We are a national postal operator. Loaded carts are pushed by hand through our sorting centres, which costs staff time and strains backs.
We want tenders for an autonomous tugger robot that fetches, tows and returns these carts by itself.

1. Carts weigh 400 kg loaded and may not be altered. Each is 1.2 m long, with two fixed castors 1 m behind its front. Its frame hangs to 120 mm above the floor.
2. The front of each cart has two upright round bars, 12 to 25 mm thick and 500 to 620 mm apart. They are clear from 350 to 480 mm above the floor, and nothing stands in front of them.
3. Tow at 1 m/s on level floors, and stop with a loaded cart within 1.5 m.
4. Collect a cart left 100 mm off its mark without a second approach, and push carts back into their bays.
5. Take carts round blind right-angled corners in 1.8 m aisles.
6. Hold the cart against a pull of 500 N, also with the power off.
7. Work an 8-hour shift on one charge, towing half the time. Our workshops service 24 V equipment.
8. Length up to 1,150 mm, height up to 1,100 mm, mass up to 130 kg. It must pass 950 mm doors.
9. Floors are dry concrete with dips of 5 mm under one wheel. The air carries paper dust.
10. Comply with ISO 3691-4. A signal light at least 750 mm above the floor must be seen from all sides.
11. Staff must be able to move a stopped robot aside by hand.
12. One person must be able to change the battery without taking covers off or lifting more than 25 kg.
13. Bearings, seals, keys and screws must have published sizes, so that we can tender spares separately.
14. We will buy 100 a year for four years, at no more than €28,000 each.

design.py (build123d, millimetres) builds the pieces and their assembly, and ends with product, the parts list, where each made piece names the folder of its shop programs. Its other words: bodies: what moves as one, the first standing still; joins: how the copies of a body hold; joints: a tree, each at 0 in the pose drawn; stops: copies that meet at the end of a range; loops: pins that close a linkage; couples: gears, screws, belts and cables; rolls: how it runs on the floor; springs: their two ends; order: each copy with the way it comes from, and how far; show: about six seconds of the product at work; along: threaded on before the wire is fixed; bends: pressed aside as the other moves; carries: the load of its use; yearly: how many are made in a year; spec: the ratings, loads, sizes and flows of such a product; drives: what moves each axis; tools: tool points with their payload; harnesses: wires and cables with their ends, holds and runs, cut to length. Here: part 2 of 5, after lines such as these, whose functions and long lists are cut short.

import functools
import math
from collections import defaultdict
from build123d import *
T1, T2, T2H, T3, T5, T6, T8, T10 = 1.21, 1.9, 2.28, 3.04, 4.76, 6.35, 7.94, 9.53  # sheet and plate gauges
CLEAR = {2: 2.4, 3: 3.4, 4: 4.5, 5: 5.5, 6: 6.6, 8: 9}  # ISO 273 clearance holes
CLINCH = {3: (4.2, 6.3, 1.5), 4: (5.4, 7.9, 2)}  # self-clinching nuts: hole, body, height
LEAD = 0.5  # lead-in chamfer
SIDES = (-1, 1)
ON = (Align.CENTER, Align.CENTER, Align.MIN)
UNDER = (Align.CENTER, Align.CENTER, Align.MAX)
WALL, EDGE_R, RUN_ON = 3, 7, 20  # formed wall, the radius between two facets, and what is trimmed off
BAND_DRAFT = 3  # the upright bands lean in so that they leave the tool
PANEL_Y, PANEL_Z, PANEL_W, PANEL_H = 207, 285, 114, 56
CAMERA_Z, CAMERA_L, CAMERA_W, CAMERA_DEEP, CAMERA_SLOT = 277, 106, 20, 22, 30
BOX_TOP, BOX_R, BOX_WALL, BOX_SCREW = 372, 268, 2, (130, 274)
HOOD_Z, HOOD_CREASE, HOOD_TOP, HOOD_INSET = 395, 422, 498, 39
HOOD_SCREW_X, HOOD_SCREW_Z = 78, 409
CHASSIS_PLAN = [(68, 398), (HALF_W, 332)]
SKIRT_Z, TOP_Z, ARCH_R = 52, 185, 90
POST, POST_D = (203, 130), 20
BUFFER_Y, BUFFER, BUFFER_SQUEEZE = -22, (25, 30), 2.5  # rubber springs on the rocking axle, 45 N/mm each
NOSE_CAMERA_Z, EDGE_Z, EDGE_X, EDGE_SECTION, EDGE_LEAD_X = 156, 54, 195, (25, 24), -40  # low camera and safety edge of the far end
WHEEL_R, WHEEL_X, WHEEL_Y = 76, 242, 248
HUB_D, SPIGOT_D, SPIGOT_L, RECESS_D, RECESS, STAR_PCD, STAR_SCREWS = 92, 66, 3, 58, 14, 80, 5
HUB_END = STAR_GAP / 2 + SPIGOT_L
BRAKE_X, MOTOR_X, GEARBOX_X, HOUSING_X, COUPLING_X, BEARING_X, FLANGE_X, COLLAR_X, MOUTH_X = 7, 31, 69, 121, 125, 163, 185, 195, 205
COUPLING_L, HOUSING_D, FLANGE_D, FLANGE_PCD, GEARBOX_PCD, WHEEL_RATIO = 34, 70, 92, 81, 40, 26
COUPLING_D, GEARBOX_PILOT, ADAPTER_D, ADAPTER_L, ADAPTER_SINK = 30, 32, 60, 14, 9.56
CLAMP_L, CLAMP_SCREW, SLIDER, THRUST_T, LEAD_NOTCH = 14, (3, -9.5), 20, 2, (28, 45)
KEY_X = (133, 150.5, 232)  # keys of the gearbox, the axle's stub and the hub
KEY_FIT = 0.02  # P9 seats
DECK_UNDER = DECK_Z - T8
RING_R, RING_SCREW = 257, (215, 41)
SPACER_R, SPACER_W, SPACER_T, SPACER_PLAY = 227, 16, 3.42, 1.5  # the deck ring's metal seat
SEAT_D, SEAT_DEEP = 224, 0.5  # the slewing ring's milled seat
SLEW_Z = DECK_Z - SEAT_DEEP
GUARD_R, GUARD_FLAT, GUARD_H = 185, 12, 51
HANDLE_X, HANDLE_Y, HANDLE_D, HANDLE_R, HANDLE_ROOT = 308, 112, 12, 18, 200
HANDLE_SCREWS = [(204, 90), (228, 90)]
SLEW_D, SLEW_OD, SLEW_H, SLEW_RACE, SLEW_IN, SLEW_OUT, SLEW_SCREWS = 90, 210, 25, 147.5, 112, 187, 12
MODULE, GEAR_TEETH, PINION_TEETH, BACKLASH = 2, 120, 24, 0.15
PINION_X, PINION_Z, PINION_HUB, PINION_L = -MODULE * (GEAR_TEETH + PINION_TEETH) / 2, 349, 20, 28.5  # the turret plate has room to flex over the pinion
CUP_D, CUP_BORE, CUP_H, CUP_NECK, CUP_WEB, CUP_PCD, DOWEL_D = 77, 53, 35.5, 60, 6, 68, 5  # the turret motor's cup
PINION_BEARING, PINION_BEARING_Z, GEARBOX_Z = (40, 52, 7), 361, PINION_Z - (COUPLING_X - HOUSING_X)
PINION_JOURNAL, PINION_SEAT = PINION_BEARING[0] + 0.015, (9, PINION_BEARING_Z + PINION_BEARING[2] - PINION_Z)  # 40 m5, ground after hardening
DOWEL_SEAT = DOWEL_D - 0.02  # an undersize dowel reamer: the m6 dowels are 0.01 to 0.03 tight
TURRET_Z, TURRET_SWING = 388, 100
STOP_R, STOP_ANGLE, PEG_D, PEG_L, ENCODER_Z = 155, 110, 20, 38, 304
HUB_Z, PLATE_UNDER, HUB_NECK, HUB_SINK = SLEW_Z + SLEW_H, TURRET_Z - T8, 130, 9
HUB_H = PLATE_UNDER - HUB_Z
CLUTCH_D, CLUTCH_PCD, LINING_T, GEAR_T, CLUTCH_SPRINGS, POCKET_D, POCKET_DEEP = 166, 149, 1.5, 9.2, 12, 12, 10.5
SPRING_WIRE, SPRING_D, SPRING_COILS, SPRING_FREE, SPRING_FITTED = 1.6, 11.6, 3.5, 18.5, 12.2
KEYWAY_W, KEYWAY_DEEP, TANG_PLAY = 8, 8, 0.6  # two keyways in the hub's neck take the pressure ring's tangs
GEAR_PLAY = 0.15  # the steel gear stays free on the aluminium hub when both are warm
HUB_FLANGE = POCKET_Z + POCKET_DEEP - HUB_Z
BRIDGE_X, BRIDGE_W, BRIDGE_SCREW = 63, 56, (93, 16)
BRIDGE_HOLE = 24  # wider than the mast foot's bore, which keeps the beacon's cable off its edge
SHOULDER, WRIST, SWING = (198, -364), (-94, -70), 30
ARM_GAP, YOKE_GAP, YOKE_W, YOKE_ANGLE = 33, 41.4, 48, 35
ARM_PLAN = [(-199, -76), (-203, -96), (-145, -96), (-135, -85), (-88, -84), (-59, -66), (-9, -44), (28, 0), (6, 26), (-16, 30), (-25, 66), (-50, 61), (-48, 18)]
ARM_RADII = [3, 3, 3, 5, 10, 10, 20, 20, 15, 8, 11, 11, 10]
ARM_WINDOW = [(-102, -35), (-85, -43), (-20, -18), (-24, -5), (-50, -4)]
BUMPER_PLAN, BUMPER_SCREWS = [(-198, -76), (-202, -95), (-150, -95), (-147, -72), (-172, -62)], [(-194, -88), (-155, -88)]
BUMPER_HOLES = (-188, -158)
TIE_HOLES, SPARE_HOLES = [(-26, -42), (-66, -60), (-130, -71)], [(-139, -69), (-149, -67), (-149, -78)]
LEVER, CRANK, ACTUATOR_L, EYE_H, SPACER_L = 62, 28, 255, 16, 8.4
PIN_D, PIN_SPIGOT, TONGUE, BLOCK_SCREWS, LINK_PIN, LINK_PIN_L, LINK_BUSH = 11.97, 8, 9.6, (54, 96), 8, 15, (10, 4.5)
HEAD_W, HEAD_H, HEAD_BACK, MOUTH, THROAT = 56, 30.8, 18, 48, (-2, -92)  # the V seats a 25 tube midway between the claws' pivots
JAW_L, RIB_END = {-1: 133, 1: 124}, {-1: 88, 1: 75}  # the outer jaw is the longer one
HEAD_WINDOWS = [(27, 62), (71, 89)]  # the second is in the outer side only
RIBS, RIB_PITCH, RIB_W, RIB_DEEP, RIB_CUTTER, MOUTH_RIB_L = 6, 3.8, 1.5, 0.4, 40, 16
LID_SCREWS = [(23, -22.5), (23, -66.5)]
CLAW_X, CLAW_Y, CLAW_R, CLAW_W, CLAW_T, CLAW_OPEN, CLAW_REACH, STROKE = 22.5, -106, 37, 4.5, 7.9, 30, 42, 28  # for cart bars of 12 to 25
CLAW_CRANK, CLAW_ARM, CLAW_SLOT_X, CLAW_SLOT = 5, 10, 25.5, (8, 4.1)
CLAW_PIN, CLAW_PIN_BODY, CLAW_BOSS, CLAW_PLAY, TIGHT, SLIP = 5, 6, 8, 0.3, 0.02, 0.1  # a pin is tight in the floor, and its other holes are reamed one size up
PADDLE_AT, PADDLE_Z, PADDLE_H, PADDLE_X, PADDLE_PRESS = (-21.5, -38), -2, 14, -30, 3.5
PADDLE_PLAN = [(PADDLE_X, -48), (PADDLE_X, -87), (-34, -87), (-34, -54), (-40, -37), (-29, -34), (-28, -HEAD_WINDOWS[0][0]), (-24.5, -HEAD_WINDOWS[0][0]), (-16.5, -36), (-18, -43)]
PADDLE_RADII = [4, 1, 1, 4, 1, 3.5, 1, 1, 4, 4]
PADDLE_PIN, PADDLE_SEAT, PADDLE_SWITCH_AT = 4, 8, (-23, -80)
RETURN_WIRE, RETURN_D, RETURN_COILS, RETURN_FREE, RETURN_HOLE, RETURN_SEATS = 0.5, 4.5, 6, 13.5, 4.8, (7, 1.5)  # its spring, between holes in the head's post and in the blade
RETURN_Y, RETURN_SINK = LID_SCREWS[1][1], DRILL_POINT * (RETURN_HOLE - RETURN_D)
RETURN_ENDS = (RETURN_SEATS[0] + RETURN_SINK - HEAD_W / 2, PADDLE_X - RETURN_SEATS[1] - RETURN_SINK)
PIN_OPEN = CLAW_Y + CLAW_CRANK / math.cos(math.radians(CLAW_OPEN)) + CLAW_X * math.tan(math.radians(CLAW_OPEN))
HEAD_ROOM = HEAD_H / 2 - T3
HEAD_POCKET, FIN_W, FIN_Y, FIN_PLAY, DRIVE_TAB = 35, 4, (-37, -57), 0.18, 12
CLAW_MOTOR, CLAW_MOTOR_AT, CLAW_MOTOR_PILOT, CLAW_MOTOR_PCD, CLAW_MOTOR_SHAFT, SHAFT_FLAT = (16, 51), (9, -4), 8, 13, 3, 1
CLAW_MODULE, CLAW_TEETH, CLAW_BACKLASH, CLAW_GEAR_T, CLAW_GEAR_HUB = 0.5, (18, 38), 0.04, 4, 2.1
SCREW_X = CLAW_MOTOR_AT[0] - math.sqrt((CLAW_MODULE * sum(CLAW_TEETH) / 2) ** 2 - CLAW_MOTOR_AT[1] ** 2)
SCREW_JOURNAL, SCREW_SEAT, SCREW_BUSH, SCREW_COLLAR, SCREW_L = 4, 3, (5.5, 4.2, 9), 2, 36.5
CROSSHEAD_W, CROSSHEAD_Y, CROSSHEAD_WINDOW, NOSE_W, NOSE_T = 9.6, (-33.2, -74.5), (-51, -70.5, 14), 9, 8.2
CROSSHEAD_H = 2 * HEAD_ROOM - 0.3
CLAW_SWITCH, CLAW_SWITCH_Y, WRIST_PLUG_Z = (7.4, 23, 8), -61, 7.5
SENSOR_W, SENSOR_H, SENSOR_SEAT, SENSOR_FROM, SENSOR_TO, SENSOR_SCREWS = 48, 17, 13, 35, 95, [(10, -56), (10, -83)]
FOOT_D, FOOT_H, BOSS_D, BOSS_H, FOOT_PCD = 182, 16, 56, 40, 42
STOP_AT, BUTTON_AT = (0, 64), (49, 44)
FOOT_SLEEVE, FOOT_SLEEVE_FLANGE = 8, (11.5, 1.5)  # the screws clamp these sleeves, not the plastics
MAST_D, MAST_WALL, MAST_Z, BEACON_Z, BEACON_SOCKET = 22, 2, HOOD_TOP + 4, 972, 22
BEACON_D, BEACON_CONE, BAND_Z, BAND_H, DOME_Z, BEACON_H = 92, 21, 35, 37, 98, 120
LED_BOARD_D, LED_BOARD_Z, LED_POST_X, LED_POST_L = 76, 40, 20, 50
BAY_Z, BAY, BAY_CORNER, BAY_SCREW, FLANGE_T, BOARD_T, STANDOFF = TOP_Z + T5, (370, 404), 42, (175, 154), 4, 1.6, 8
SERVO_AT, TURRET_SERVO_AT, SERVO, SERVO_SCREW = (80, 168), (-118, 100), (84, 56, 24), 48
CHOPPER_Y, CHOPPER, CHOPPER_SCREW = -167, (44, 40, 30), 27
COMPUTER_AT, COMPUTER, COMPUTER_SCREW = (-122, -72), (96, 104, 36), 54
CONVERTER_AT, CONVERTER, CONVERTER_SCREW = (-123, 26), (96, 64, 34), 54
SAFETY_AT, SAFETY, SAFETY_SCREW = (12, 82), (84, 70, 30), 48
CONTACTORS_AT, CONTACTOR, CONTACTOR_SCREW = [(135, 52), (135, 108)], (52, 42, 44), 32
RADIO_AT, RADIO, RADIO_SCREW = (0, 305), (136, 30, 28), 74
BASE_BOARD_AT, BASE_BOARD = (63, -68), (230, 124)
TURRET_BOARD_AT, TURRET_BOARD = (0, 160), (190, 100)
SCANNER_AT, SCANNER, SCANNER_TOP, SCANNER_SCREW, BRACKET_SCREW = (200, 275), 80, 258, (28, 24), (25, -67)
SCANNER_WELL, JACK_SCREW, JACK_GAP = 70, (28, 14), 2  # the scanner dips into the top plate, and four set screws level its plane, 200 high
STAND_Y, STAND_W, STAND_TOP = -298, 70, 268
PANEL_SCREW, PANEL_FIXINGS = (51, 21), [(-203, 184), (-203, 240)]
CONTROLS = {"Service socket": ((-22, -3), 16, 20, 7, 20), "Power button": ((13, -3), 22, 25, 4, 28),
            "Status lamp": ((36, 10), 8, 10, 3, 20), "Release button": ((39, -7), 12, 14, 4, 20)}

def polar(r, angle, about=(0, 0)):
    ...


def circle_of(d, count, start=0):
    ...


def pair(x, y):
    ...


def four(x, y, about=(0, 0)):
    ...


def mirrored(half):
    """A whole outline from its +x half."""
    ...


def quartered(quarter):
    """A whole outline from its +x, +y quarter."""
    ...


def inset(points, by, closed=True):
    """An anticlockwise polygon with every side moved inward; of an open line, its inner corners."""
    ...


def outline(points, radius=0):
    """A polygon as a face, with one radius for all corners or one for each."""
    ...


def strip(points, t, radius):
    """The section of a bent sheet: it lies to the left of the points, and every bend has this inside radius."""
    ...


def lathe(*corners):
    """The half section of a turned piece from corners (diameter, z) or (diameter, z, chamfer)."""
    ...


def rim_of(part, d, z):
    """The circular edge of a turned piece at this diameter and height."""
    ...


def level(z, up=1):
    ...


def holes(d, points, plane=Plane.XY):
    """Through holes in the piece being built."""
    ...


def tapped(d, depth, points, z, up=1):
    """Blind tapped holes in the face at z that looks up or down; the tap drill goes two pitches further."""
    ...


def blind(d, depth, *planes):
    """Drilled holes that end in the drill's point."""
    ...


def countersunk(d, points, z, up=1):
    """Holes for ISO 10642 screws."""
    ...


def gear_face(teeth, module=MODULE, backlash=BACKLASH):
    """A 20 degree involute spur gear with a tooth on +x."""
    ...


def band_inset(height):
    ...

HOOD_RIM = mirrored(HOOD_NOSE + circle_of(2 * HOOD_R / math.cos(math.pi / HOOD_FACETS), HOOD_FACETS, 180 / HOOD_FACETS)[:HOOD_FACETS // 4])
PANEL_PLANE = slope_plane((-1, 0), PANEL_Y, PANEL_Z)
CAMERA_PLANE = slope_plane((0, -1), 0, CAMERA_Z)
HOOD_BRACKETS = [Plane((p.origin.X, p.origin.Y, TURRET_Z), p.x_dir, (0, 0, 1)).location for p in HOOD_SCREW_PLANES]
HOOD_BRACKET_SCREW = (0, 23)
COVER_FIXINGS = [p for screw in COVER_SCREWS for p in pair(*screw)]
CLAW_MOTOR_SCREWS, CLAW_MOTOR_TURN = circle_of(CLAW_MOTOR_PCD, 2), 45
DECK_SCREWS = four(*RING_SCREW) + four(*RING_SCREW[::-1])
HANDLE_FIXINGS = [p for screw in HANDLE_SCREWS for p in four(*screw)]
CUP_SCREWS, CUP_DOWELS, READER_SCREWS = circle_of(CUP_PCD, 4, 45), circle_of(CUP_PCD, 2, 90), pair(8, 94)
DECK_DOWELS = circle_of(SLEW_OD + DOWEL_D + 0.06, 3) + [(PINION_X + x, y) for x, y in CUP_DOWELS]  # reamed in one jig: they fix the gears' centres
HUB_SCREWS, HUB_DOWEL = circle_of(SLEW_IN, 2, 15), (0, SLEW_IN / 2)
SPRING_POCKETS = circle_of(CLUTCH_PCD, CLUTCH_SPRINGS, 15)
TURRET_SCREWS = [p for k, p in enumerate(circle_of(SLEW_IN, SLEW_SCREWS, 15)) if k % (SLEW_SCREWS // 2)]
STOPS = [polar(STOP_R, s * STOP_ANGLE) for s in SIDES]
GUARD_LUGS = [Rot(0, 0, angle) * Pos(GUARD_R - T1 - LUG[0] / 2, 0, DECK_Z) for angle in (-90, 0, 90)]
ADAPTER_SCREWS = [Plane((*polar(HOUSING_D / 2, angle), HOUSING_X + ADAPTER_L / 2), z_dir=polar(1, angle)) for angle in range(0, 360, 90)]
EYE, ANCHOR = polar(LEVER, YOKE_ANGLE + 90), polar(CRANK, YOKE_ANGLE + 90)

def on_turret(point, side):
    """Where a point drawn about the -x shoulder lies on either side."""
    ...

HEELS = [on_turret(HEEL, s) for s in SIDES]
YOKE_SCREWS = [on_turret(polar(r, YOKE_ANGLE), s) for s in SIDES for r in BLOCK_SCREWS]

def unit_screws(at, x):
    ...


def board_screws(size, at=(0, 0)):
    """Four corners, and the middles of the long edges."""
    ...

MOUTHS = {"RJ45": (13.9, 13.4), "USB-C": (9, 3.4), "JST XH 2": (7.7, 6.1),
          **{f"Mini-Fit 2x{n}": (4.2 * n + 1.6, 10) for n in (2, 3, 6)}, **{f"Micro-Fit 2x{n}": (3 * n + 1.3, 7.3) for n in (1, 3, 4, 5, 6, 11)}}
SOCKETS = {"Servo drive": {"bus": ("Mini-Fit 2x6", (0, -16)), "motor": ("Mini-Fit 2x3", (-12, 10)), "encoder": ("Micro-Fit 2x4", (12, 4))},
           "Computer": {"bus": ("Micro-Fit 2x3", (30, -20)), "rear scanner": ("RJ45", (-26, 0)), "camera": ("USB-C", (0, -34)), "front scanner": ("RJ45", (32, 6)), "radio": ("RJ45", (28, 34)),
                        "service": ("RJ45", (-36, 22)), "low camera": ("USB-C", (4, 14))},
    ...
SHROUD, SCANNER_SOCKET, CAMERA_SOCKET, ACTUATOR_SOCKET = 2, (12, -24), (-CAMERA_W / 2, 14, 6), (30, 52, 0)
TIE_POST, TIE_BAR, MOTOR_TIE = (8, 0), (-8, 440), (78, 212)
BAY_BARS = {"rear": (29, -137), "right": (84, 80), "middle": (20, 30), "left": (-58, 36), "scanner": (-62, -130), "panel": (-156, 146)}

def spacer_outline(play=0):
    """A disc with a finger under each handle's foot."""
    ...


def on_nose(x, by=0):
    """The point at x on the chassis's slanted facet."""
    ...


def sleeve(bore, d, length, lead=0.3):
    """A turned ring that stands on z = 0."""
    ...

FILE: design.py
def key_seat(d, z, width, length, depth):
    """A DIN 6885 key seat in the +x side of the shaft being built."""
    with BuildSketch(Plane((d / 2 - depth, 0, z), (0, 0, 1), (1, 0, 0)), mode=Mode.PRIVATE) as seat:
        SlotOverall(length, width - KEY_FIT)
    extrude(seat.sketch, depth, mode=Mode.SUBTRACT)


AXLE_START, AXLE_END = COUPLING_X + COUPLING_L / 2, WHEEL_X + HUB_END - RECESS - 1
AXLE_SEATS = [(12, KEY_X[1], 4, 14, 2.5), (20, KEY_X[2], 6, 32, 3.5)]


def make_wheel_axle():  # seats for two 6004 bearings
    neck, hub = COUPLING_X + COUPLING_L, WHEEL_X - HUB_END - THRUST_T
    journal = 20.01  # 20 k6
    with BuildPart() as axle:
        revolve(lathe((0, AXLE_START), (11.98, AXLE_START, LEAD), (11.98, neck), (journal, neck, LEAD), (journal, BEARING_X - 1.3), (19, BEARING_X - 1.3), (19, BEARING_X),
                      (journal, BEARING_X), (journal, COLLAR_X), (25, COLLAR_X), (25, hub, LEAD), (19.98, hub), (19.98, AXLE_END, LEAD), (0, AXLE_END)), Axis.Z)
        tapped(8, 15, [(0, 0)], AXLE_END)
        for seat in AXLE_SEATS:
            key_seat(*seat)
    return axle.part


def make_axle_housing():  # groove for a DIN 472 circlip
    seat = 41.98  # 42 N7, for the 6004 bearings and the seal
    with BuildPart() as housing:
        revolve(lathe((ADAPTER_D, HOUSING_X, LEAD), (HOUSING_D, HOUSING_X, 1), (HOUSING_D, FLANGE_X), (FLANGE_D, FLANGE_X, LEAD), (FLANGE_D, FLANGE_X + 6, LEAD), (56, FLANGE_X + 6),
                      (56, MOUTH_X, LEAD), (seat, MOUTH_X, 1), (seat, COLLAR_X + 1.85), (44.5, COLLAR_X + 1.85), (44.5, COLLAR_X), (seat, COLLAR_X), (seat, BEARING_X), (36, BEARING_X),
                      (36, BEARING_X - 6), (52, BEARING_X - 6), (52, HOUSING_X + ADAPTER_L), (ADAPTER_D, HOUSING_X + ADAPTER_L)), Axis.Z)
        holes(CLEAR[5], circle_of(FLANGE_PCD, 4, 45))
        with Locations(*ADAPTER_SCREWS):
            CounterSinkHole(CLEAR[4] / 2, ADAPTER_SINK / 2, 8, 90)
    return housing.part


def make_gearbox_adapter():  # for the usual face of a 52 mm planetary gearbox: pilot 32, four M5 on a circle of 40
    outside, bore = ADAPTER_D - 0.05, COUPLING_D + 1
    with BuildPart() as adapter:
        revolve(lathe((GEARBOX_PILOT, 0, 0.3), (outside, 0, LEAD), (outside, ADAPTER_L, LEAD), (bore, ADAPTER_L, LEAD), (bore, 3.3), (GEARBOX_PILOT, 3.3)), Axis.Z)
        holes(CLEAR[5], circle_of(GEARBOX_PCD, 4, 45))
        with Locations((0, 0, -HOUSING_X)), Locations(*ADAPTER_SCREWS):
            Hole(2, 22)
    return adapter.part


def make_bearing_spacer():
    return sleeve(20.1, 25, COLLAR_X - BEARING_X - 24)


# ---------------------------------------------------------------- electronics bay and deck
SERVOS = [*four(*SERVO_AT), TURRET_SERVO_AT]
UNIT_SCREWS = [p for at, x in [*[(at, SERVO_SCREW) for at in SERVOS], (COMPUTER_AT, COMPUTER_SCREW), (CONVERTER_AT, CONVERTER_SCREW), (SAFETY_AT, SAFETY_SCREW),
                               *[(at, CONTACTOR_SCREW) for at in CONTACTORS_AT]] for p in unit_screws(at, x)] + [(0, CHOPPER_Y + s * CHOPPER_SCREW) for s in SIDES]


def make_electronics_plate():
    with BuildPart() as plate:
        extrude(outline(quartered([(BAY[0] / 2 - BAY_CORNER, BAY[1] / 2), (BAY[0] / 2, BAY[1] / 2 - BAY_CORNER)]), 10), T5)
        holes(CLEAR[4], four(*BAY_SCREW))
        holes(4, UNIT_SCREWS + [TIE_POST, *BAY_BARS.values()])
        holes(3, board_screws(BASE_BOARD, BASE_BOARD_AT))
    return plate.part


def bracket_section(top):
    back = -SCANNER / 2 - 5
    return Plane.YZ * strip([(BRACKET_SCREW[1] - 10, TOP_Z), (back, TOP_Z), (back, top), (36, top)], T3, T3)


def make_scanner_bracket():  # the scanner hangs from it and looks out through the gap under the middle cover
    with BuildPart() as bracket:
        extrude(bracket_section(SCANNER_TOP + JACK_GAP), SCANNER / 2, both=True)
        holes(CLEAR[4], pair(*BRACKET_SCREW))
        holes(CLEAR[5], four(*SCANNER_SCREW))
        holes(5, four(*JACK_SCREW))
        with BuildSketch(Plane.XZ), Locations((0, SCANNER_TOP + SCANNER_SOCKET[1])):
            SlotOverall(48, 20)
        extrude(amount=SCANNER, mode=Mode.SUBTRACT)
    return bracket.part


def make_camera_stand():
    with BuildPart() as stand:
        extrude(bracket_section(STAND_TOP), STAND_W / 2, both=True)
        holes(CLEAR[4], pair(*BRACKET_SCREW))
        holes(5, pair(*SCANNER_SCREW))
    return stand.part


CAMERA_BACK, CAMERA_SCREWS, MOUNT_T = CAMERA_PLANE.offset(-CAMERA_DEEP), [(0, -15), (0, 38)], 6


def make_camera_mount():
    y = STAND_Y - SCANNER_SCREW[1]
    with BuildPart() as mount:
        extrude(level(STAND_TOP + T3) * outline(mirrored([(CAMERA_W / 2, y - 50), (CAMERA_W / 2, y - 30), (36, y - 8), (36, y + 8)]), 3), MOUNT_T)
        split(bisect_by=CAMERA_BACK, keep=Keep.BOTTOM)
        extrude(CAMERA_BACK * outline(mirrored([(CAMERA_W / 2, -24), (CAMERA_W / 2, 46)]), 3), -MOUNT_T)
        holes(CLEAR[5], pair(SCANNER_SCREW[0], y))
        with Locations(CAMERA_BACK), Locations(*CAMERA_SCREWS):
            Hole(CLEAR[3] / 2, MOUNT_T)
    return mount.part


def deck_blank():
    with BuildPart() as deck:
        with BuildSketch():
            Circle(RING_R - 1)
            add(outline(mirrored([(60, -302), (224, -240), (224, 250), (44, 354)]), 15))
            with Locations(RADIO_AT), Locations(SOCKETS["Radio"]["network"][1]):
                RectangleRounded(26, 26, 5, mode=Mode.SUBTRACT)  # the radio's plug
            with Locations(*four(125, 148)):
                RectangleRounded(86, 96, 25, mode=Mode.SUBTRACT)
            with GridLocations(0, 508, 1, 2):
                SlotOverall(170, 38, mode=Mode.SUBTRACT)
        extrude(amount=T8)
        holes(SLEW_RACE + 12.5, [(0, 0)])
        holes(CLEAR[8], circle_of(SLEW_OUT, SLEW_SCREWS, 15) + STOPS)
        holes(CLEAR[5], [tuple(lug.position)[:2] for lug in GUARD_LUGS])
        holes(CUP_BORE, [(PINION_X, 0)])
        holes(DOWEL_SEAT, DECK_DOWELS)
        holes(4, [(PINION_X + x, y) for x, y in CUP_SCREWS] + READER_SCREWS + PANEL_FIXINGS + pair(*BOX_SCREW) + unit_screws(RADIO_AT, RADIO_SCREW))
        holes(5, COVER_FIXINGS)
        holes(6, DECK_SCREWS + HANDLE_FIXINGS)
        countersunk(8, four(*POST), T8)
    return deck.part


def make_deck():  # the seats of the slewing ring and the motor's cup are milled in one cut, flat to 0.03, and left bare
    blank = deck_blank()
    with BuildPart() as deck:
        add(blank)
        with BuildSketch(level(T8)):
            Circle(SEAT_D / 2)
            with Locations((PINION_X, 0)):
                Circle(CUP_D / 2 + 0.5)
        extrude(amount=-SEAT_DEEP, mode=Mode.SUBTRACT)
    return deck.part


def make_ring_spacer():  # deck ring and handles are screwed to the deck through metal alone
    plan = spacer_outline()
    with BuildPart() as spacer:
        extrude(plan, SPACER_T)
        holes(2 * (SPACER_R - SPACER_W), [(0, 0)])
        holes(CLEAR[6], DECK_SCREWS + HANDLE_FIXINGS)
    return spacer.part


def make_deck_ring():
    with BuildPart() as ring:
        with BuildSketch():
            Circle(RING_R)
            RectangleRounded(2 * GUARD_R + 4, 2 * GUARD_R + 4, GUARD_R + 2 - GUARD_FLAT, mode=Mode.SUBTRACT)
        extrude(amount=T3)
        holes(CLEAR[6], DECK_SCREWS + HANDLE_FIXINGS)
    return ring.part


def make_gear_guard():  # two make a fence that keeps fingers out of the turret's gears and stops
    run = [(0, -GUARD_R), (GUARD_R, -GUARD_R), (GUARD_R, GUARD_R), (0, GUARD_R)]
    with BuildPart() as guard:
        extrude(strip(run, T1, GUARD_R - GUARD_FLAT - T1), GUARD_H)
    return guard.part


def make_handle():
    with BuildPart() as handle:
        with BuildLine():
            FilletPolyline((HANDLE_ROOT, -HANDLE_Y), (HANDLE_X, -HANDLE_Y), (HANDLE_X, HANDLE_Y), (HANDLE_ROOT, HANDLE_Y), radius=HANDLE_R)
        with BuildSketch(Plane((HANDLE_ROOT, -HANDLE_Y, 0), z_dir=(1, 0, 0))):
            Circle(HANDLE_D / 2)
        sweep()
    return handle.part


def make_handle_foot():
    with BuildPart() as foot:
        extrude(outline([(193, 80), (262, 80), (262, HANDLE_Y + 8), (193, HANDLE_Y + 8)], 5), T5 / 2, both=True)
        holes(CLEAR[6], HANDLE_SCREWS)
    return foot.part


PANEL_FACE = PANEL_PLANE.offset(-WALL - 0.3)


def make_control_panel():
    with BuildPart() as panel:
        with BuildSketch():
            RectangleRounded(PANEL_W + 6, PANEL_H + 6, 3)
        extrude(amount=-T2)
        holes(CLEAR[3], four(*PANEL_SCREW))
        for at, barrel, *_ in CONTROLS.values():
            holes(barrel + 0.3, [at])
    return panel.part


def make_panel_bracket():
    seat = PANEL_FACE.offset(-T2)
    foot, knee = seat.from_local_coords((0, -PANEL_H / 2 - 2)), seat.from_local_coords((0, (DECK_UNDER - seat.origin.Z) / seat.y_dir.Z))
    with BuildPart() as bracket:
        extrude(Plane.XZ.offset(-PANEL_Y) * strip([(PANEL_FIXINGS[0][0] + 10, DECK_UNDER), (knee.X, knee.Z), (foot.X, foot.Z)], T2, T2), PANEL_W / 2, both=True)
        with BuildSketch(seat), Locations((7, 0)):
            RectangleRounded(84, 35, 3)
            with Locations((-5, -8)):
                RectangleRounded(66, 24, 3)
        with BuildSketch(seat), Locations(*four(*PANEL_SCREW)):
            Circle(CLINCH[3][0] / 2)
        extrude(amount=-T2, mode=Mode.SUBTRACT)
        holes(CLEAR[4], PANEL_FIXINGS)
    return bracket.part


# ---------------------------------------------------------------- turret
def clutch_keyways(play=0):
    """The plan of the hub's two keyways or, less their play, of the pressure ring's tangs."""
    with BuildSketch() as keyways:
        with PolarLocations(HUB_NECK / 2, 2):
            SlotOverall(2 * KEYWAY_DEEP - play, KEYWAY_W - play)
    return keyways.sketch


def make_turret_hub():  # it pilots in the slewing ring; its flange holds the clutch's springs, and its tail the encoder ring
    tail, top, neck = ENCODER_Z - HUB_Z, HUB_H + T8 - 1, HUB_NECK - GEAR_PLAY
    keyways = level(HUB_FLANGE) * clutch_keyways()
    with BuildPart() as hub:
        revolve(lathe((64, tail, 2), (79.95, tail, LEAD), (79.95, tail + 10), (86, tail + 10), (86, -8), (SLEW_D - 0.03, -8, LEAD), (SLEW_D - 0.03, 0), (HUB_NECK, 0), (HUB_NECK, 0.8),
                      (CLUTCH_D, 0.8, LEAD), (CLUTCH_D, HUB_FLANGE, LEAD), (neck, HUB_FLANGE), (neck, HUB_H, LEAD), (SLEW_D - 0.3, HUB_H), (SLEW_D - 0.3, top, 1), (64, top, 2)), Axis.Z)
        holes(CLEAR[8], TURRET_SCREWS)
        with Locations(level(HUB_H)), Locations(*HUB_SCREWS):
            CounterBoreHole(CLEAR[8] / 2, 7, HUB_SINK)
        with Locations(level(HUB_FLANGE)), Locations(*SPRING_POCKETS):
            Cylinder(POCKET_D / 2, POCKET_DEEP, align=UNDER, mode=Mode.SUBTRACT)
        extrude(keyways, HUB_H - HUB_FLANGE, dir=(0, 0, 1), mode=Mode.SUBTRACT)
        holes(DOWEL_SEAT, [HUB_DOWEL])
    return hub.part


def make_clutch_spring():
    return ring(SPRING_D - 2 * SPRING_WIRE, SPRING_D, SPRING_FITTED)


def make_pressure_ring():  # its two tangs slide in the hub's keyways, and enter them before it meets the springs
    tangs = clutch_keyways(TANG_PLAY)
    with BuildPart() as plate:
        Cylinder(CLUTCH_D / 2, T3, align=ON)
        holes(HUB_NECK + 2, [(0, 0)])
        extrude(tangs, T3, dir=(0, 0, 1))
    return plate.part


def make_motor_cup():  # the turret's gear motor hangs in it, through the deck
    seat, shoulder, bore = GEARBOX_Z - SLEW_Z, PINION_BEARING_Z - SLEW_Z, PINION_BEARING[1] - 0.02  # 52 N7, for the pinion's 61808 bearing
    top = shoulder + PINION_BEARING[2]
    with BuildPart() as cup:
        revolve(lathe((CUP_BORE, 0, LEAD), (CUP_D, 0, LEAD), (CUP_D, CUP_H, LEAD), (CUP_NECK, CUP_H), (CUP_NECK, top, LEAD), (bore, top, LEAD), (bore, shoulder), (49.5, shoulder),
                      (49.5, seat + CUP_WEB), (GEARBOX_PILOT, seat + CUP_WEB, LEAD), (GEARBOX_PILOT, seat, 0.3), (CUP_BORE, seat)), Axis.Z)
        holes(CLEAR[5], circle_of(GEARBOX_PCD, 4, 45))
        holes(CLEAR[4], CUP_SCREWS)
        holes(DOWEL_D + 0.02, CUP_DOWELS)
    return cup.part


def gear_openings(bore=HUB_NECK):
    """The bore, and six windows between spokes."""
    with BuildSketch() as openings:
        Circle(bore / 2)
        for angle in range(0, 360, 60):
            SlotArc(Edge.make_circle(97, start_angle=angle - 19, end_angle=angle + 19), 24)
    return openings.sketch


def make_turret_gear():
    openings = gear_openings()
    with BuildPart() as gear:
        extrude(gear_face(GEAR_TEETH), GEAR_T, dir=(0, 0, 1))
        extrude(openings, GEAR_T, dir=(0, 0, 1), mode=Mode.SUBTRACT)
        Cone(HUB_NECK / 2 + LEAD, HUB_NECK / 2, LEAD, align=ON, mode=Mode.SUBTRACT)  # lead-in for the hub
    return gear.part


def pinion_blank(tip=MODULE * (PINION_TEETH + 2), allowance=0):
    journal, (start, shoulder) = PINION_JOURNAL + allowance, PINION_SEAT
    with BuildPart() as blank:
        revolve(lathe((12, 0, LEAD), (30, 0, LEAD), (30, start), (journal, start, LEAD + allowance / 2), (journal, shoulder), (42.5, shoulder), (42.5, PINION_HUB), (tip, PINION_HUB), (tip, PINION_L),
                      (12, PINION_L, LEAD)), Axis.Z)
    return blank.part


def make_turret_pinion():  # its teeth are induction hardened, and it runs in a bearing right under them
    hub = pinion_blank(30)
    with BuildPart() as pinion:
        extrude(level(PINION_HUB) * gear_face(PINION_TEETH), PINION_L - PINION_HUB, dir=(0, 0, 1))
        holes(20, [(0, 0)])
        add(hub)
        Box(7.8, 4, PINION_L, align=(Align.MIN, Align.CENTER, Align.MIN), mode=Mode.SUBTRACT)  # DIN 6885 keyway
    return pinion.part

def make_turret_plate():
    with BuildPart() as plate:
        extrude(outline(inset(HOOD_RIM, 2), EDGE_R), T8)
        holes(SLEW_D, [(0, 0)])
        with BuildSketch():  # windows inside the gear guard
            with Locations((0, -122)):
                RectangleRounded(120, 76, 20)
            with Locations(*pair(42, 126)):
                RectangleRounded(62, 76, 20)
        extrude(amount=T8, mode=Mode.SUBTRACT)
        holes(CLEAR[8], TURRET_SCREWS + [(STOP_R, 0)])
        holes(DOWEL_D + 0.3, [HUB_DOWEL])
        holes(6, HEELS + YOKE_SCREWS)
        holes(5, four(*BRIDGE_SCREW) + [tuple((at * Pos(HOOD_BRACKET_SCREW)).position)[:2] for at in HOOD_BRACKETS])
        holes(3, board_screws(TURRET_BOARD, TURRET_BOARD_AT))
    return plate.part


def make_stop_peg():  # one hangs from the turret, and two stand on the deck in rubber sleeves
    with BuildPart() as peg:
        revolve(lathe((0, -PEG_L), (PEG_D, -PEG_L, 1), (PEG_D, 0, LEAD), (0, 0)), Axis.Z)
        tapped(8, 15, [(0, 0)], 0)
    return peg.part


def make_mast_bridge():
    toe, top = BRIDGE_SCREW[0] + 11, HOOD_TOP - WALL - T6
    with BuildPart() as bridge:
        run = [(-toe, TURRET_Z), (-BRIDGE_X, TURRET_Z), (-BRIDGE_X, top), (BRIDGE_X, top), (BRIDGE_X, TURRET_Z), (toe, TURRET_Z)]
        extrude(Plane.XZ * strip(run, T6, 9), BRIDGE_W / 2, both=True)
        holes(BRIDGE_HOLE, [(0, 0)])
        holes(5, circle_of(FOOT_PCD, 4, 45))
        holes(CLEAR[5], four(*BRIDGE_SCREW))
        holes(4, [TIE_BAR], Plane.YZ)
    return bridge.part


def make_cover_bracket():
    height, inside = HOOD_SCREW_Z - TURRET_Z, WALL / math.cos(math.radians(BAND_DRAFT))
    with BuildPart() as bracket:
        extrude(Plane.YZ * strip([(inside + band_inset(7), height + 7), (inside - band_inset(height), 0), (HOOD_BRACKET_SCREW[1] + 9, 0)], T2H, T2H), 10, both=True)
        holes(CLEAR[5], [HOOD_BRACKET_SCREW])
        holes(CLINCH[4][0], [(0, 0)], Plane((0, 0, height), z_dir=(0, -1, band_inset(1))))
    return bracket.part


# ---------------------------------------------------------------- arms
def make_yoke():
    """One above the arms and one below; they carry both shoulders and the heels of both actuators."""
    length = SHOULDER[0] / math.cos(math.radians(YOKE_ANGLE))
    with BuildPart() as yoke:
        with BuildSketch():
            for side in SIDES:
                with Locations(on_turret(polar(length / 2, YOKE_ANGLE), side)):
                    SlotCenterToCenter(length, YOKE_W, rotation=-side * YOKE_ANGLE)
            with Locations((0, HEELS[1][1] - 27)):
                RectangleRounded(2 * HEELS[1][0] + 32, 86, 12)
        extrude(amount=T5)
        holes(8.2, pair(*SHOULDER))
        holes(6.2, HEELS)
        holes(CLEAR[6], YOKE_SCREWS)
    return yoke.part


def make_yoke_block():  # x runs from the shoulder along the yoke; its tongue anchors the parallel link
    with BuildPart() as block:
        extrude(outline([(40, -16), (110, -16), (110, 16), (40, 16)], 3), YOKE_GAP / 2, both=True)
        extrude(outline([(-9, CRANK - 6), (46, -6), (46, 16), (36, 16), (7, CRANK + 9), (-9, CRANK + 9)], [5, 0, 0, 8, 8, 8]), TONGUE / 2, both=True)
        fillet(block.edges().filter_by(Axis.Z).sort_by_distance((40, -3, 0))[0], 6.5)
        holes(CLEAR[6], [(x, 0) for x in BLOCK_SCREWS])
        holes(LINK_PIN, [(0, CRANK)])
    return block.part


def make_arm_plate():
    with BuildPart() as plate:
        with BuildSketch():
            add(outline(ARM_PLAN, ARM_RADII))
            add(outline(ARM_WINDOW, 2), mode=Mode.SUBTRACT)
        extrude(amount=T3 / 2, both=True)
        holes(18, [(0, 0)])
        holes(PIN_SPIGOT, [WRIST, EYE])
        holes(CLEAR[4], BUMPER_SCREWS + TIE_HOLES)
        holes(CLEAR[3], SPARE_HOLES)
    return plate.part


def make_shoulder_sleeve():
    half, end = ARM_GAP / 2, ARM_GAP / 2 + T3
    with BuildPart() as part:
        revolve(lathe((14, -end, 0.3), (18.04, -end, 0.3), (18.04, -half), (22, -half, 0.3), (22, half, 0.3), (18.04, half), (18.04, end, 0.3), (14, end, 0.3)), Axis.Z)
    return part.part


def make_yoke_pin():  # clamped between the yokes by its bolt
    return sleeve(8.2, PIN_D, YOKE_GAP)


def make_heel_pin():  # the actuator swings on it
    return sleeve(6.2, PIN_D, YOKE_GAP)


def make_arm_pin():  # at the wrist and at the lever; its spigots carry the load into the arm plates
    spigot, length = PIN_SPIGOT - 0.03, T3 - 0.3
    with BuildPart() as pin:
        revolve(lathe((0, -length), (spigot, -length, 0.3), (spigot, 0), (PIN_D, 0, 0.3), (PIN_D, ARM_GAP, 0.3), (spigot, ARM_GAP), (spigot, ARM_GAP + length, 0.3),
                      (0, ARM_GAP + length)), Axis.Z)
        tapped(5, 10, [(0, 0)], ARM_GAP + length)
        tapped(5, 10, [(0, 0)], -length, -1)
    return pin.part


def make_eye_spacer():
    return sleeve(12.2, 18, SPACER_L)


def make_parallel_link():
    length = math.hypot(*WRIST)
    with BuildPart() as link:
        with BuildSketch(), Locations((length / 2, 0)):
            SlotCenterToCenter(length, 17)
        extrude(amount=T5)
        holes(LINK_BUSH[0], [(0, 0), (length, 0)])
    return link.part


def make_bumper():
    with BuildPart() as bumper:
        extrude(outline(BUMPER_PLAN, 2), ARM_GAP / 2, both=True)
        for up in SIDES:
            tapped(4, 9, BUMPER_SCREWS, up * ARM_GAP / 2, up)
        blind(4.2, 6, *[Plane((x, BUMPER_PLAN[1][1], 0), z_dir=(0, -1, 0)) for x in BUMPER_HOLES])
    return bumper.part


# ---------------------------------------------------------------- gripper
def head_face(*tail):
    """The head's plan, from its V mouth back to the tail's corners (x, y, radius)."""
    outer, inner = ([(s * x, y, r) for x, y, r in ((MOUTH / 2, -JAW_L[s], 1), (HEAD_W / 2, -JAW_L[s], 1), (HEAD_W / 2, -HEAD_BACK, 2), *tail)] for s in SIDES)
    corners = [(*THROAT, 5), *inner, *outer[::-1]]
    return outline([c[:2] for c in corners], [c[2] for c in corners])


def other_hand(shape):
    """What is drawn for the -x arm, mirrored for the +x arm."""
    return shape.mirror(Plane.YZ)


def guide_slots(floor=False):
    """In floor and lid alike: the track of the crosshead's fin, and the seat of the drive plate's tab"""
    with BuildSketch() as slots:
        with Locations((SCREW_X, (sum(FIN_Y) - STROKE) / 2)):
            SlotCenterToCenter(FIN_Y[0] - FIN_Y[1] + STROKE, FIN_W + FIN_PLAY, rotation=90)
        with Locations((SCREW_X, -HEAD_WINDOWS[0][0] - T3 / 2)):
            SlotCenterToCenter(DRIVE_TAB - 0.9, T3 + 0.5)
        if floor:
            with Locations((SCREW_X, -21.5)):
                SlotOverall(18, 6)  # a screwdriver turns the lead screw's gear here, and opens the claws without power
    return slots.sketch


MOUTH_FACES = [Plane((s * MOUTH / 2, -JAW_L[s], 0), (THROAT[0] - s * MOUTH / 2, THROAT[1] + JAW_L[s], 0), (0, 0, 1)) for s in SIDES]  # x runs from each tip to the throat
RIB_LEVELS = [(k - (RIBS - 1) / 2) * RIB_PITCH for k in range(RIBS)]
CLAW_PIVOTS, PADDLE_SEAT_Z = pair(CLAW_X, CLAW_Y), PADDLE_Z - (PADDLE_H + CLAW_PLAY) / 2


def head_pocket():
    """The room that the claws sweep, the room of their drive, and the windows."""
    nook = CLAW_BOSS / 2 + CLAW_PLAY
    with BuildSketch() as pocket:
        for pivot, mode in zip(CLAW_PIVOTS, (Mode.ADD, Mode.INTERSECT)):
            with Locations(pivot):
                Circle(CLAW_R + CLAW_W + 0.5, mode=mode)
        with Locations(*CLAW_PIVOTS):
            Circle(nook)
        back, front = polar(nook, 150, CLAW_PIVOTS[0]), polar(nook, -100, CLAW_PIVOTS[0])
        for s in SIDES:
            add(outline([(s * x, y) for x, y in (back, front, polar(12, -10, front), polar(20, 60, back))]))
        add(outline(mirrored([(HEAD_POCKET / 2, CLAW_Y), (HEAD_POCKET / 2, -HEAD_BACK)]), 3.5))
        for x, (start, end) in zip((0, -HEAD_W / 2), HEAD_WINDOWS):
            with Locations((x, -(start + end) / 2)):
                Rectangle(HEAD_W + 2, end - start)
    return pocket.sketch


def make_gripper_head_left():
    slots, pocket, (x, y) = guide_slots(floor=True), head_pocket(), ANCHOR
    with BuildPart() as head:
        extrude(level(-HEAD_H / 2) * head_face((12, -10, 5), (12, 12, 11.9)), HEAD_H - T3)
        Cylinder(11.5, HEAD_H)
        extrude(outline([(-12, -1), (-12, 3), (x - 16, y + 9), (x + 5, y + 9), (12, 5), (12, -1)], [0, 6, 8.5, 8.5, 8, 0]), TONGUE / 2, both=True)  # an ear for the link
        extrude(level(-HEAD_ROOM) * pocket, HEAD_H, dir=(0, 0, 1), mode=Mode.SUBTRACT)
        with Locations((*PADDLE_AT, -HEAD_ROOM)):
            Cylinder(PADDLE_SEAT / 2, HEAD_ROOM + PADDLE_SEAT_Z, align=ON)
        for side, face in zip(SIDES, MOUTH_FACES):
            with BuildSketch(*map(level, RIB_LEVELS)), Locations((side * ((HEAD_W + RIB_CUTTER) / 2 - RIB_DEEP), -(JAW_L[side] + RIB_END[side]) / 2)):
                SlotCenterToCenter(JAW_L[side] - RIB_END[side], RIB_CUTTER, rotation=90)
            extrude(amount=RIB_W / 2, both=True, mode=Mode.SUBTRACT)
            with BuildSketch(*[face.offset(z) for z in RIB_LEVELS]):
                Rectangle(2 * MOUTH_RIB_L, 2 * RIB_DEEP)
            extrude(amount=RIB_W / 2, both=True, mode=Mode.SUBTRACT)
        extrude(level(-HEAD_H / 2) * slots, T3, mode=Mode.SUBTRACT)
        holes(14, [(0, 0)])
        holes(LINK_PIN, [ANCHOR])
        holes(CLAW_PIN, CLAW_PIVOTS)
        holes(PADDLE_PIN, [PADDLE_AT])
        tapped(3, 7, [p for screw in LID_SCREWS for p in pair(*screw)], HEAD_ROOM)
        blind(RETURN_HOLE, RETURN_SEATS[0], Plane((-HEAD_W / 2, RETURN_Y, PADDLE_Z), z_dir=(-1, 0, 0)))
    return head.part


def make_gripper_head_right():
    return other_hand(make_gripper_head_left())


def lid_blank():
    with BuildPart() as lid:
        extrude(head_face((16.5, -12.5, 2)), T3)
        with BuildSketch(), Locations(*pair(13.5, -45)):
            SlotOverall(15, 8, rotation=90)  # the leads of motor and switches
        extrude(amount=T3, mode=Mode.SUBTRACT)
        holes(CLAW_PIN + SLIP, CLAW_PIVOTS)
        holes(3, [p for screw in SENSOR_SCREWS for p in pair(*screw)])
        countersunk(3, [p for screw in LID_SCREWS for p in pair(*screw)], T3)
    return lid.part


def make_gripper_lid_left():
    blank, slots = lid_blank(), guide_slots()
    with BuildPart() as lid:
        add(blank)
        extrude(slots, T3, mode=Mode.SUBTRACT)
    return lid.part


def make_gripper_lid_right():
    return other_hand(make_gripper_lid_left())


def make_drive_plate():  # it carries the claws' motor and lead screw, and passes the thrust to the head's rear posts
    with BuildPart() as plate:
        with BuildSketch():
            RectangleRounded(HEAD_POCKET + 7, CROSSHEAD_H, 1)
            with Locations((SCREW_X, 0)):
                Rectangle(DRIVE_TAB, HEAD_H - 0.6)
        extrude(amount=T3 / 2, both=True)
        holes(SCREW_BUSH[0], [(SCREW_X, 0)])
        holes(CLAW_MOTOR_PILOT, [CLAW_MOTOR_AT])
        holes(CLEAR[2], CLAW_MOTOR_SCREWS, Pos(CLAW_MOTOR_AT) * Rot(0, 0, CLAW_MOTOR_TURN))
    return plate.part


SCREW_TAIL = 0.95 - SCREW_BUSH[1]  # where the gear's hub stops, just behind the bush


def make_lead_screw(flatted=True):  # M6: with a lead angle of 3.4 degrees it locks itself
    seat, journal, start, end = SCREW_SEAT, SCREW_JOURNAL - 0.03, 1 + SCREW_COLLAR, SCREW_TAIL - CLAW_GEAR_HUB - CLAW_GEAR_T
    with BuildPart() as spindle:
        revolve(lathe((0, end), (seat, end, 0.3), (seat, SCREW_TAIL), (journal, SCREW_TAIL), (journal, 1), (SCREW_BUSH[2], 1, 0.3), (SCREW_BUSH[2], start, 0.3), (6, start),
                      (6, start + SCREW_L, LEAD), (0, start + SCREW_L)), Axis.Z)
        if flatted:  # a flat drives the gear's D bore
            with Locations((SHAFT_FLAT, 0, end)):
                Box(seat, seat, SCREW_TAIL - end, align=(Align.MIN, Align.CENTER, Align.MIN), mode=Mode.SUBTRACT)
    return spindle.part


def make_crosshead():
    """Nut and slide in one. The claws twist the cross pin with up to 2.8 N m, which the fins take as 100 N each"""
    (back, front), (nut, end, height), tip = CROSSHEAD_Y, CROSSHEAD_WINDOW, PIN_OPEN - NOSE_W / 2

    def side_view(x, start, stop, tall, radius=0):
        return Plane.YZ.offset(x) * outline([(stop, -tall / 2), (start, -tall / 2), (start, tall / 2), (stop, tall / 2)], radius)

    with BuildPart() as slide:
        extrude(side_view(SCREW_X, back, front, CROSSHEAD_H), CROSSHEAD_W / 2, both=True)
        extrude(side_view(SCREW_X, *FIN_Y, HEAD_H - 0.6), FIN_W / 2, both=True)
        left, right, neck = SCREW_X - CROSSHEAD_W / 2, SCREW_X + CROSSHEAD_W / 2, PIN_OPEN + NOSE_W / 2
        extrude(outline([(left, front), (left, neck), (-NOSE_W / 2, tip), (NOSE_W / 2, tip), (NOSE_W / 2, neck - 2.5), (right, neck + 1), (right, front)], [0, 0, 1, 1, 1, 3.5, 0]), NOSE_T / 2, both=True)
        extrude(side_view(SCREW_X, nut, end, height, 3.5), CROSSHEAD_W, both=True, mode=Mode.SUBTRACT)
        with Locations(Plane((SCREW_X, back, 0), z_dir=(0, 1, 0))):
            Hole(3, back - nut)
        holes(3.98, [(0, PIN_OPEN)])
    return slide.part


def make_claw():
    """The hook passes behind the bar, and the heel, along +x, then clamps the bar against it.
    The hook is an arc about the pivot, so the cart's pull can't open it"""
    outer = CLAW_R + CLAW_W
    with BuildPart() as claw:
        with BuildSketch() as plan:
            Circle(outer)
            Circle(CLAW_R, mode=Mode.SUBTRACT)
            Polygon((0, 0), polar(60, -CLAW_REACH), (60, CLAW_ARM), (0, CLAW_ARM), align=None, mode=Mode.INTERSECT)
            Polygon((0, 0), (CLAW_R + 1, 0), (CLAW_R + 1, CLAW_ARM), (CLAW_ARM, CLAW_ARM), polar(CLAW_BOSS / 2, 118), align=None)
            Circle(CLAW_BOSS / 2)
            fillet([plan.vertices().sort_by_distance((x, 0, 0))[0] for x in (CLAW_BOSS / 2, CLAW_R)], 5)
            fillet(plan.vertices().sort_by(Axis.Y)[:2] + plan.vertices().sort_by_distance((outer, CLAW_ARM, 0))[:1], 2)
            with Locations((CLAW_SLOT_X, CLAW_CRANK)):
                SlotCenterToCenter(*CLAW_SLOT, mode=Mode.SUBTRACT)
        extrude(amount=CLAW_T)
        holes(CLAW_PIN + SLIP, [(0, 0)])
    return claw.part


def make_claw_pin():  # it stands in floor and lid, and its collar keeps the claw at its level
    end, half, shoulder = CLAW_PIN + TIGHT, HEAD_H / 2 - 0.1, HEAD_ROOM - CLAW_T - CLAW_PLAY
    with BuildPart() as pin:
        revolve(lathe((0, -half), (end, -half, 0.3), (end, -shoulder), (CLAW_PIN_BODY, -shoulder), (CLAW_PIN_BODY, shoulder), (end, shoulder), (end, half, 0.3), (0, half)), Axis.Z)
    return pin.part


def make_release_lever(drilled=True):
    """A hand, or a cart's frame that swings against it, presses it in: the robot stops, and may then open its claws."""
    with BuildPart() as lever:
        extrude(outline(PADDLE_PLAN, PADDLE_RADII), PADDLE_H / 2, both=True)
        holes(PADDLE_PIN + SLIP, [PADDLE_AT])
        if drilled:
            blind(RETURN_HOLE, RETURN_SEATS[1], Plane((PADDLE_X, RETURN_Y, 0), z_dir=(1, 0, 0)))
    return lever.part


def make_lever_pin():
    shank, neck = PADDLE_PIN + TIGHT, PADDLE_SEAT_Z + PADDLE_H + CLAW_PLAY
    with BuildPart() as pin:
        revolve(lathe((0, -HEAD_H / 2), (shank, -HEAD_H / 2, 0.3), (shank, neck), (7, neck), (7, neck + 2, LEAD), (0, neck + 2)), Axis.Z)
    return pin.part


def make_lever_spring():
    return ring(RETURN_D - 2 * RETURN_WIRE, RETURN_D, RETURN_ENDS[0] - RETURN_ENDS[1])


def make_sensor_block():
    half = SENSOR_W / 2
    with BuildPart() as block:
        extrude(Plane.XZ.offset(SENSOR_FROM) * outline(mirrored([(half, 0), (half, SENSOR_H - 7), (half - 7, SENSOR_H)])), SENSOR_TO - SENSOR_FROM)
        chamfer(block.edges().filter_by(Axis.Z), 2)
        with Locations((0, -72, SENSOR_H)):
            Box(30, 7, 6, align=UNDER, mode=Mode.SUBTRACT)  # a window onto the sensor's barrel
        with Locations((0, -45, 0)):
            Box(38, 16, 12, align=ON, mode=Mode.SUBTRACT)  # room for the leads
        with Locations((0, -SENSOR_FROM, WRIST_PLUG_Z)):
            Box(MOUTHS["Micro-Fit 2x5"][0], 6, MOUTHS["Micro-Fit 2x5"][1], mode=Mode.SUBTRACT)  # the gripper's keyed panel socket snaps in here
        with Locations(Plane((0, -SENSOR_TO, SENSOR_H / 2), z_dir=(0, 1, 0))):
            Cylinder(4.1, 42, align=ON, mode=Mode.SUBTRACT)
            with Locations((0, 0, 24)):
                Cylinder(5.6, 20, align=ON, mode=Mode.SUBTRACT)
        with Locations(*[(*p, SENSOR_H) for screw in SENSOR_SCREWS for p in pair(*screw)]):
            CounterBoreHole(CLEAR[3] / 2, 3.1, SENSOR_H - SENSOR_SEAT)
    return block.part


# ---------------------------------------------------------------- mast and beacon
FOOT_PANEL, FOOT_SEAT = 4, 19


def make_mast_foot():
    with BuildPart() as foot:
        revolve(lathe((16, 0), (FOOT_D, 0), (FOOT_D, FOOT_H, 1.5), (BOSS_D, FOOT_H), (34, BOSS_H, 1), (MAST_D + 0.2, BOSS_H, LEAD),
                      (MAST_D + 0.2, MAST_Z - HOOD_TOP), (16, MAST_Z - HOOD_TOP)), Axis.Z)
        fillet(rim_of(foot, BOSS_D, FOOT_H), 10)
        revolve(lathe((70, 0), (FOOT_D - 8, 0), (FOOT_D - 8, FOOT_H - FOOT_PANEL), (70, FOOT_H - FOOT_PANEL)), Axis.Z, mode=Mode.SUBTRACT)
        holes(22.3, [STOP_AT, *pair(*BUTTON_AT)])  # IEC 60947-5-1 panel holes
        with Locations(level(BOSS_H)), Locations(*circle_of(FOOT_PCD, 4, 45)):
            CounterBoreHole(FOOT_SLEEVE / 2 + 0.15, FOOT_SLEEVE_FLANGE[0] / 2 + 0.25, BOSS_H - FOOT_SEAT + FOOT_SLEEVE_FLANGE[1])
    return foot.part


def make_foot_sleeve():  # it stands on the mast bridge, and its flange holds the foot down
    flange, under = FOOT_SLEEVE_FLANGE[0], FOOT_SEAT - FOOT_SLEEVE_FLANGE[1]
    with BuildPart() as part:
        revolve(lathe((5.2, -WALL, 0.2), (FOOT_SLEEVE, -WALL, 0.3), (FOOT_SLEEVE, under), (flange, under), (flange, FOOT_SEAT, 0.3), (5.2, FOOT_SEAT, 0.3)), Axis.Z)
    return part.part


MAST_L = BEACON_Z + BEACON_SOCKET - MAST_Z


def make_mast():
    with BuildPart() as mast:
        Cylinder(MAST_D / 2, MAST_L, align=ON)
        Hole(MAST_D / 2 - MAST_WALL)
    return mast.part


BAND_BORE, DOME_D = BEACON_D - 2 * WALL, 74
CAP_CEILING = LED_BOARD_Z + BOARD_T + LED_POST_L


def make_beacon_base():
    with BuildPart() as base:
        revolve(lathe((MAST_D + 0.2, 0, LEAD), (34, 0), (BEACON_D, BEACON_CONE), (BEACON_D, BAND_Z), (BAND_BORE - 0.4, BAND_Z), (BAND_BORE - 0.4, BAND_Z + 3, LEAD), (80, BAND_Z + 3),
                      (80, BEACON_SOCKET + 3), (18, BEACON_SOCKET + 3), (18, BEACON_SOCKET), (MAST_D + 0.2, BEACON_SOCKET)), Axis.Z)
        fillet(rim_of(base, BEACON_D, BEACON_CONE), 7)
        with Locations(level(LED_BOARD_Z)), Locations(*pair(LED_POST_X, 0)):
            Cylinder(4.5, LED_BOARD_Z - BEACON_SOCKET, align=UNDER)
            Hole(2, 7)  # heat-set inserts
    return base.part


def make_diffuser():
    with BuildPart() as band:
        Cylinder(BEACON_D / 2, BAND_H, align=ON)
        Hole(BAND_BORE / 2)
    return band.part


def make_beacon_cap():
    rim, r = BAND_Z + BAND_H, BEACON_D / 2
    with BuildPart() as cap:
        with BuildSketch(Plane.XZ):
            with BuildLine():
                RadiusArc((DOME_D / 2, DOME_Z), (r, rim), 60)
                Polyline((r, rim), (BAND_BORE / 2 - 0.2, rim), (BAND_BORE / 2 - 0.2, rim - 3), (40, rim - 3), (40, rim + 6), (34, CAP_CEILING), (0, CAP_CEILING),
                         (0, CAP_CEILING + 3), (33, CAP_CEILING + 3), (33, DOME_Z), (DOME_D / 2, DOME_Z))
            make_face()
        revolve(axis=Axis.Z)
        holes(CLEAR[3], pair(LED_POST_X, 0))
    return cap.part


def make_beacon_dome():
    r = DOME_D / 2 - 1
    with BuildPart() as dome:
        with BuildSketch(Plane.XZ):
            with BuildLine():
                RadiusArc((8, BEACON_H), (r, DOME_Z), 36)
                Polyline((r, DOME_Z), (32.8, DOME_Z), (32.8, DOME_Z - 3), (30, DOME_Z - 3), (30, DOME_Z + 3))
                RadiusArc((8, BEACON_H - 3), (30, DOME_Z + 3), 33)
                Polyline((8, BEACON_H - 3), (0, BEACON_H - 3), (0, BEACON_H), (8, BEACON_H))
            make_face()
        revolve(axis=Axis.Z)
    return dome.part


# ---------------------------------------------------------------- circuit boards
def board(size):
    with BuildPart() as card:
        with BuildSketch():
            Rectangle(*size)
        extrude(amount=BOARD_T)
        holes(3.2, board_screws(size))
    return card.part


def make_base_board():
    return board(BASE_BOARD)


def make_turret_board():
    return board(TURRET_BOARD)


def make_beacon_board():
    with BuildPart() as card:
        Cylinder(LED_BOARD_D / 2, BOARD_T, align=ON)
        holes(3.2, pair(LED_POST_X, 0))
    return card.part


# ---------------------------------------------------------------- standard parts
# Head diameter, head height and key size
SCREW_HEADS = {"ISO4762": {2: (3.8, 2, 1.5), 3: (5.5, 3, 2.5), 4: (7, 4, 3), 5: (8.5, 5, 4), 6: (10, 6, 5), 8: (13, 8, 6)},
               "ISO7380": {3: (5.7, 1.65, 2), 4: (7.6, 2.2, 2.5), 5: (9.5, 2.75, 3), 6: (10.5, 3.3, 4)},
               "ISO10642": {3: (6.72, 1.86, 2), 4: (8.96, 2.48, 2.5), 8: (17.92, 4.96, 5)}, "ISO4017": {8: (15, 5.3, 13)}, "ISO4026": {5: (5, 0, 2.5)}}
SCREW_KINDS = {"Cap screw": "ISO4762", "Button screw": "ISO7380", "Black screw": "ISO7380", "Countersunk screw": "ISO10642", "Hexagon bolt": "ISO4017", "Set screw": "ISO4026"}


def hexagon(across, z, height, mode=Mode.ADD):
    extrude(level(z) * outline(circle_of(across / math.cos(math.pi / 6), 6)), height, mode=mode)


def screw(standard, d, length):
    head, height, key = SCREW_HEADS[standard][d]
    with BuildPart() as part:
        Cylinder(d / 2, length, align=UNDER)
        if standard == "ISO4762":
            revolve(lathe((0, 0), (head, 0), (head, height, d / 12), (0, height)), Axis.Z)
        elif standard == "ISO7380":
            revolve(lathe((0, 0), (head, 0), (head, 0.15 * height), (0.82 * head, 0.6 * height), (0.45 * head, height), (0, height)), Axis.Z)
        elif standard == "ISO10642":
            Cone(d / 2, head / 2, height, align=UNDER)
        if standard == "ISO4017":
            hexagon(key, 0, height)
            revolve(lathe((0, -length), (head + 1, -length), (head + 1, height, 1.5), (0, height)), Axis.Z, mode=Mode.INTERSECT)
        else:
            hexagon(key, height * (standard != "ISO10642"), -0.45 * d, Mode.SUBTRACT)
    return part.part


def ring(bore, d, height):
    with BuildPart() as part:
        Cylinder(d / 2, height, align=ON)
        Hole(bore / 2)
    return part.part


def flanged_bush(bore, d, length, flange):
    """The flange, 1 thick, stands on z = 0."""
    with BuildPart() as bush:
        revolve(lathe((bore, 1 - length), (d, 1 - length), (d, 0), (flange, 0), (flange, 1), (bore, 1)), Axis.Z)
    return bush.part


def shaft_circlip(groove, t, width, lug, eye, gap):
    inner, x = groove / 2, gap / 2 + eye
    with BuildPart() as clip:
        with BuildSketch():
            with Locations((0, 0.2 * width)):
                Circle(inner + 0.8 * width)
            Rectangle(gap + 4 * eye, inner + lug, align=(Align.CENTER, Align.MAX))
            Circle(inner + lug, mode=Mode.INTERSECT)
            Circle(inner, mode=Mode.SUBTRACT)
            Rectangle(gap, groove, align=(Align.CENTER, Align.MAX), mode=Mode.SUBTRACT)
            with Locations(*pair(x, -math.sqrt((inner + lug - eye) ** 2 - x ** 2))):
                Circle(eye / 2, mode=Mode.SUBTRACT)
        extrude(amount=t)
    return clip.part


def bore_circlip(bore, d, t):
    with BuildPart() as clip:
        Cylinder(d / 2, t, align=ON)
        Hole(bore / 2)
        Box(d, bore / 6, 2 * t, align=(Align.MAX, Align.CENTER, Align.CENTER), mode=Mode.SUBTRACT)
    return clip.part


def parallel_key(width, length):
    with BuildPart() as key:
        with BuildSketch(Plane((0, 0, 0), (0, 0, 1), (1, 0, 0))):
            SlotOverall(length, width)
        extrude(amount=width)
    return key.part


def standoff(d, across, length, stud):
    with BuildPart() as part:
        hexagon(across, 0, length)
        Cylinder(d / 2, stud, align=UNDER)
        with Locations((0, 0, length)):
            Hole(d / 2, 2 * d)
    return part.part


def nut(d, across, height, collar=0):
    with BuildPart() as part:
        hexagon(across, 0, height)
        Cylinder(0.46 * across, height + collar, align=ON)
        Hole(d / 2)
    return part.part


def clinch_nut(d):
    shank, body, height = CLINCH[d]
    with BuildPart() as part:
        revolve(lathe((d, -0.9), (shank, -0.9), (shank, 0), (body, 0), (body, height), (d, height)), Axis.Z)
    return part.part


def make_link_screw():
    with BuildPart() as part:
        revolve(lathe((0, -9), (6, -9), (6, 0), (LINK_PIN - 0.03, 0), (LINK_PIN - 0.03, LINK_PIN_L), (13, LINK_PIN_L), (13, LINK_PIN_L + 5, LEAD), (0, LINK_PIN_L + 5)), Axis.Z)
        hexagon(4, LINK_PIN_L + 5, -3, Mode.SUBTRACT)
    return part.part


def make_rubber_buffer():
    with BuildPart() as buffer:
        revolve(lathe((0, -6), (5, -6), (5, 0), (BUFFER[0], 0), (*BUFFER, 1), (0, BUFFER[1])), Axis.Z)
    return buffer.part


def make_safety_edge():
    """A hollow rubber profile with a switching strip inside; its lead leaves through the panel."""
    with BuildPart() as edge:
        extrude(level(EDGE_Z) * strip(mirrored([on_nose(EDGE_X), CHASSIS_PLAN[0]])[::-1], EDGE_SECTION[0], 2 * T2), EDGE_SECTION[1])
        with Locations(Plane((EDGE_LEAD_X, CHASSIS_PLAN[0][1], EDGE_Z + EDGE_SECTION[1] / 2), z_dir=(0, -1, 0))):
            Cylinder(6.5, 5, align=ON)
    return edge.part


def make_grommet():
    with BuildPart() as grommet:
        revolve(lathe((35, -1.5, 1), (44, -1.5), (44, 0), (40, 0), (40, T5), (44, T5), (44, T5 + 1.5), (35, T5 + 1.5, 1)), Axis.Z)
    return grommet.part


def dowel(length):
    with BuildPart() as pin:
        revolve(lathe((0, 0), (DOWEL_D, 0, LEAD), (DOWEL_D, length, LEAD), (0, length)), Axis.Z)
    return pin.part


def make_terminal_cap():
    with BuildPart() as cap:
        revolve(lathe((0, 0), (13, 0), (13, 11, 2), (0, 11)), Axis.Z)
        hexagon(8, 0, 9.5, Mode.SUBTRACT)
    return cap.part
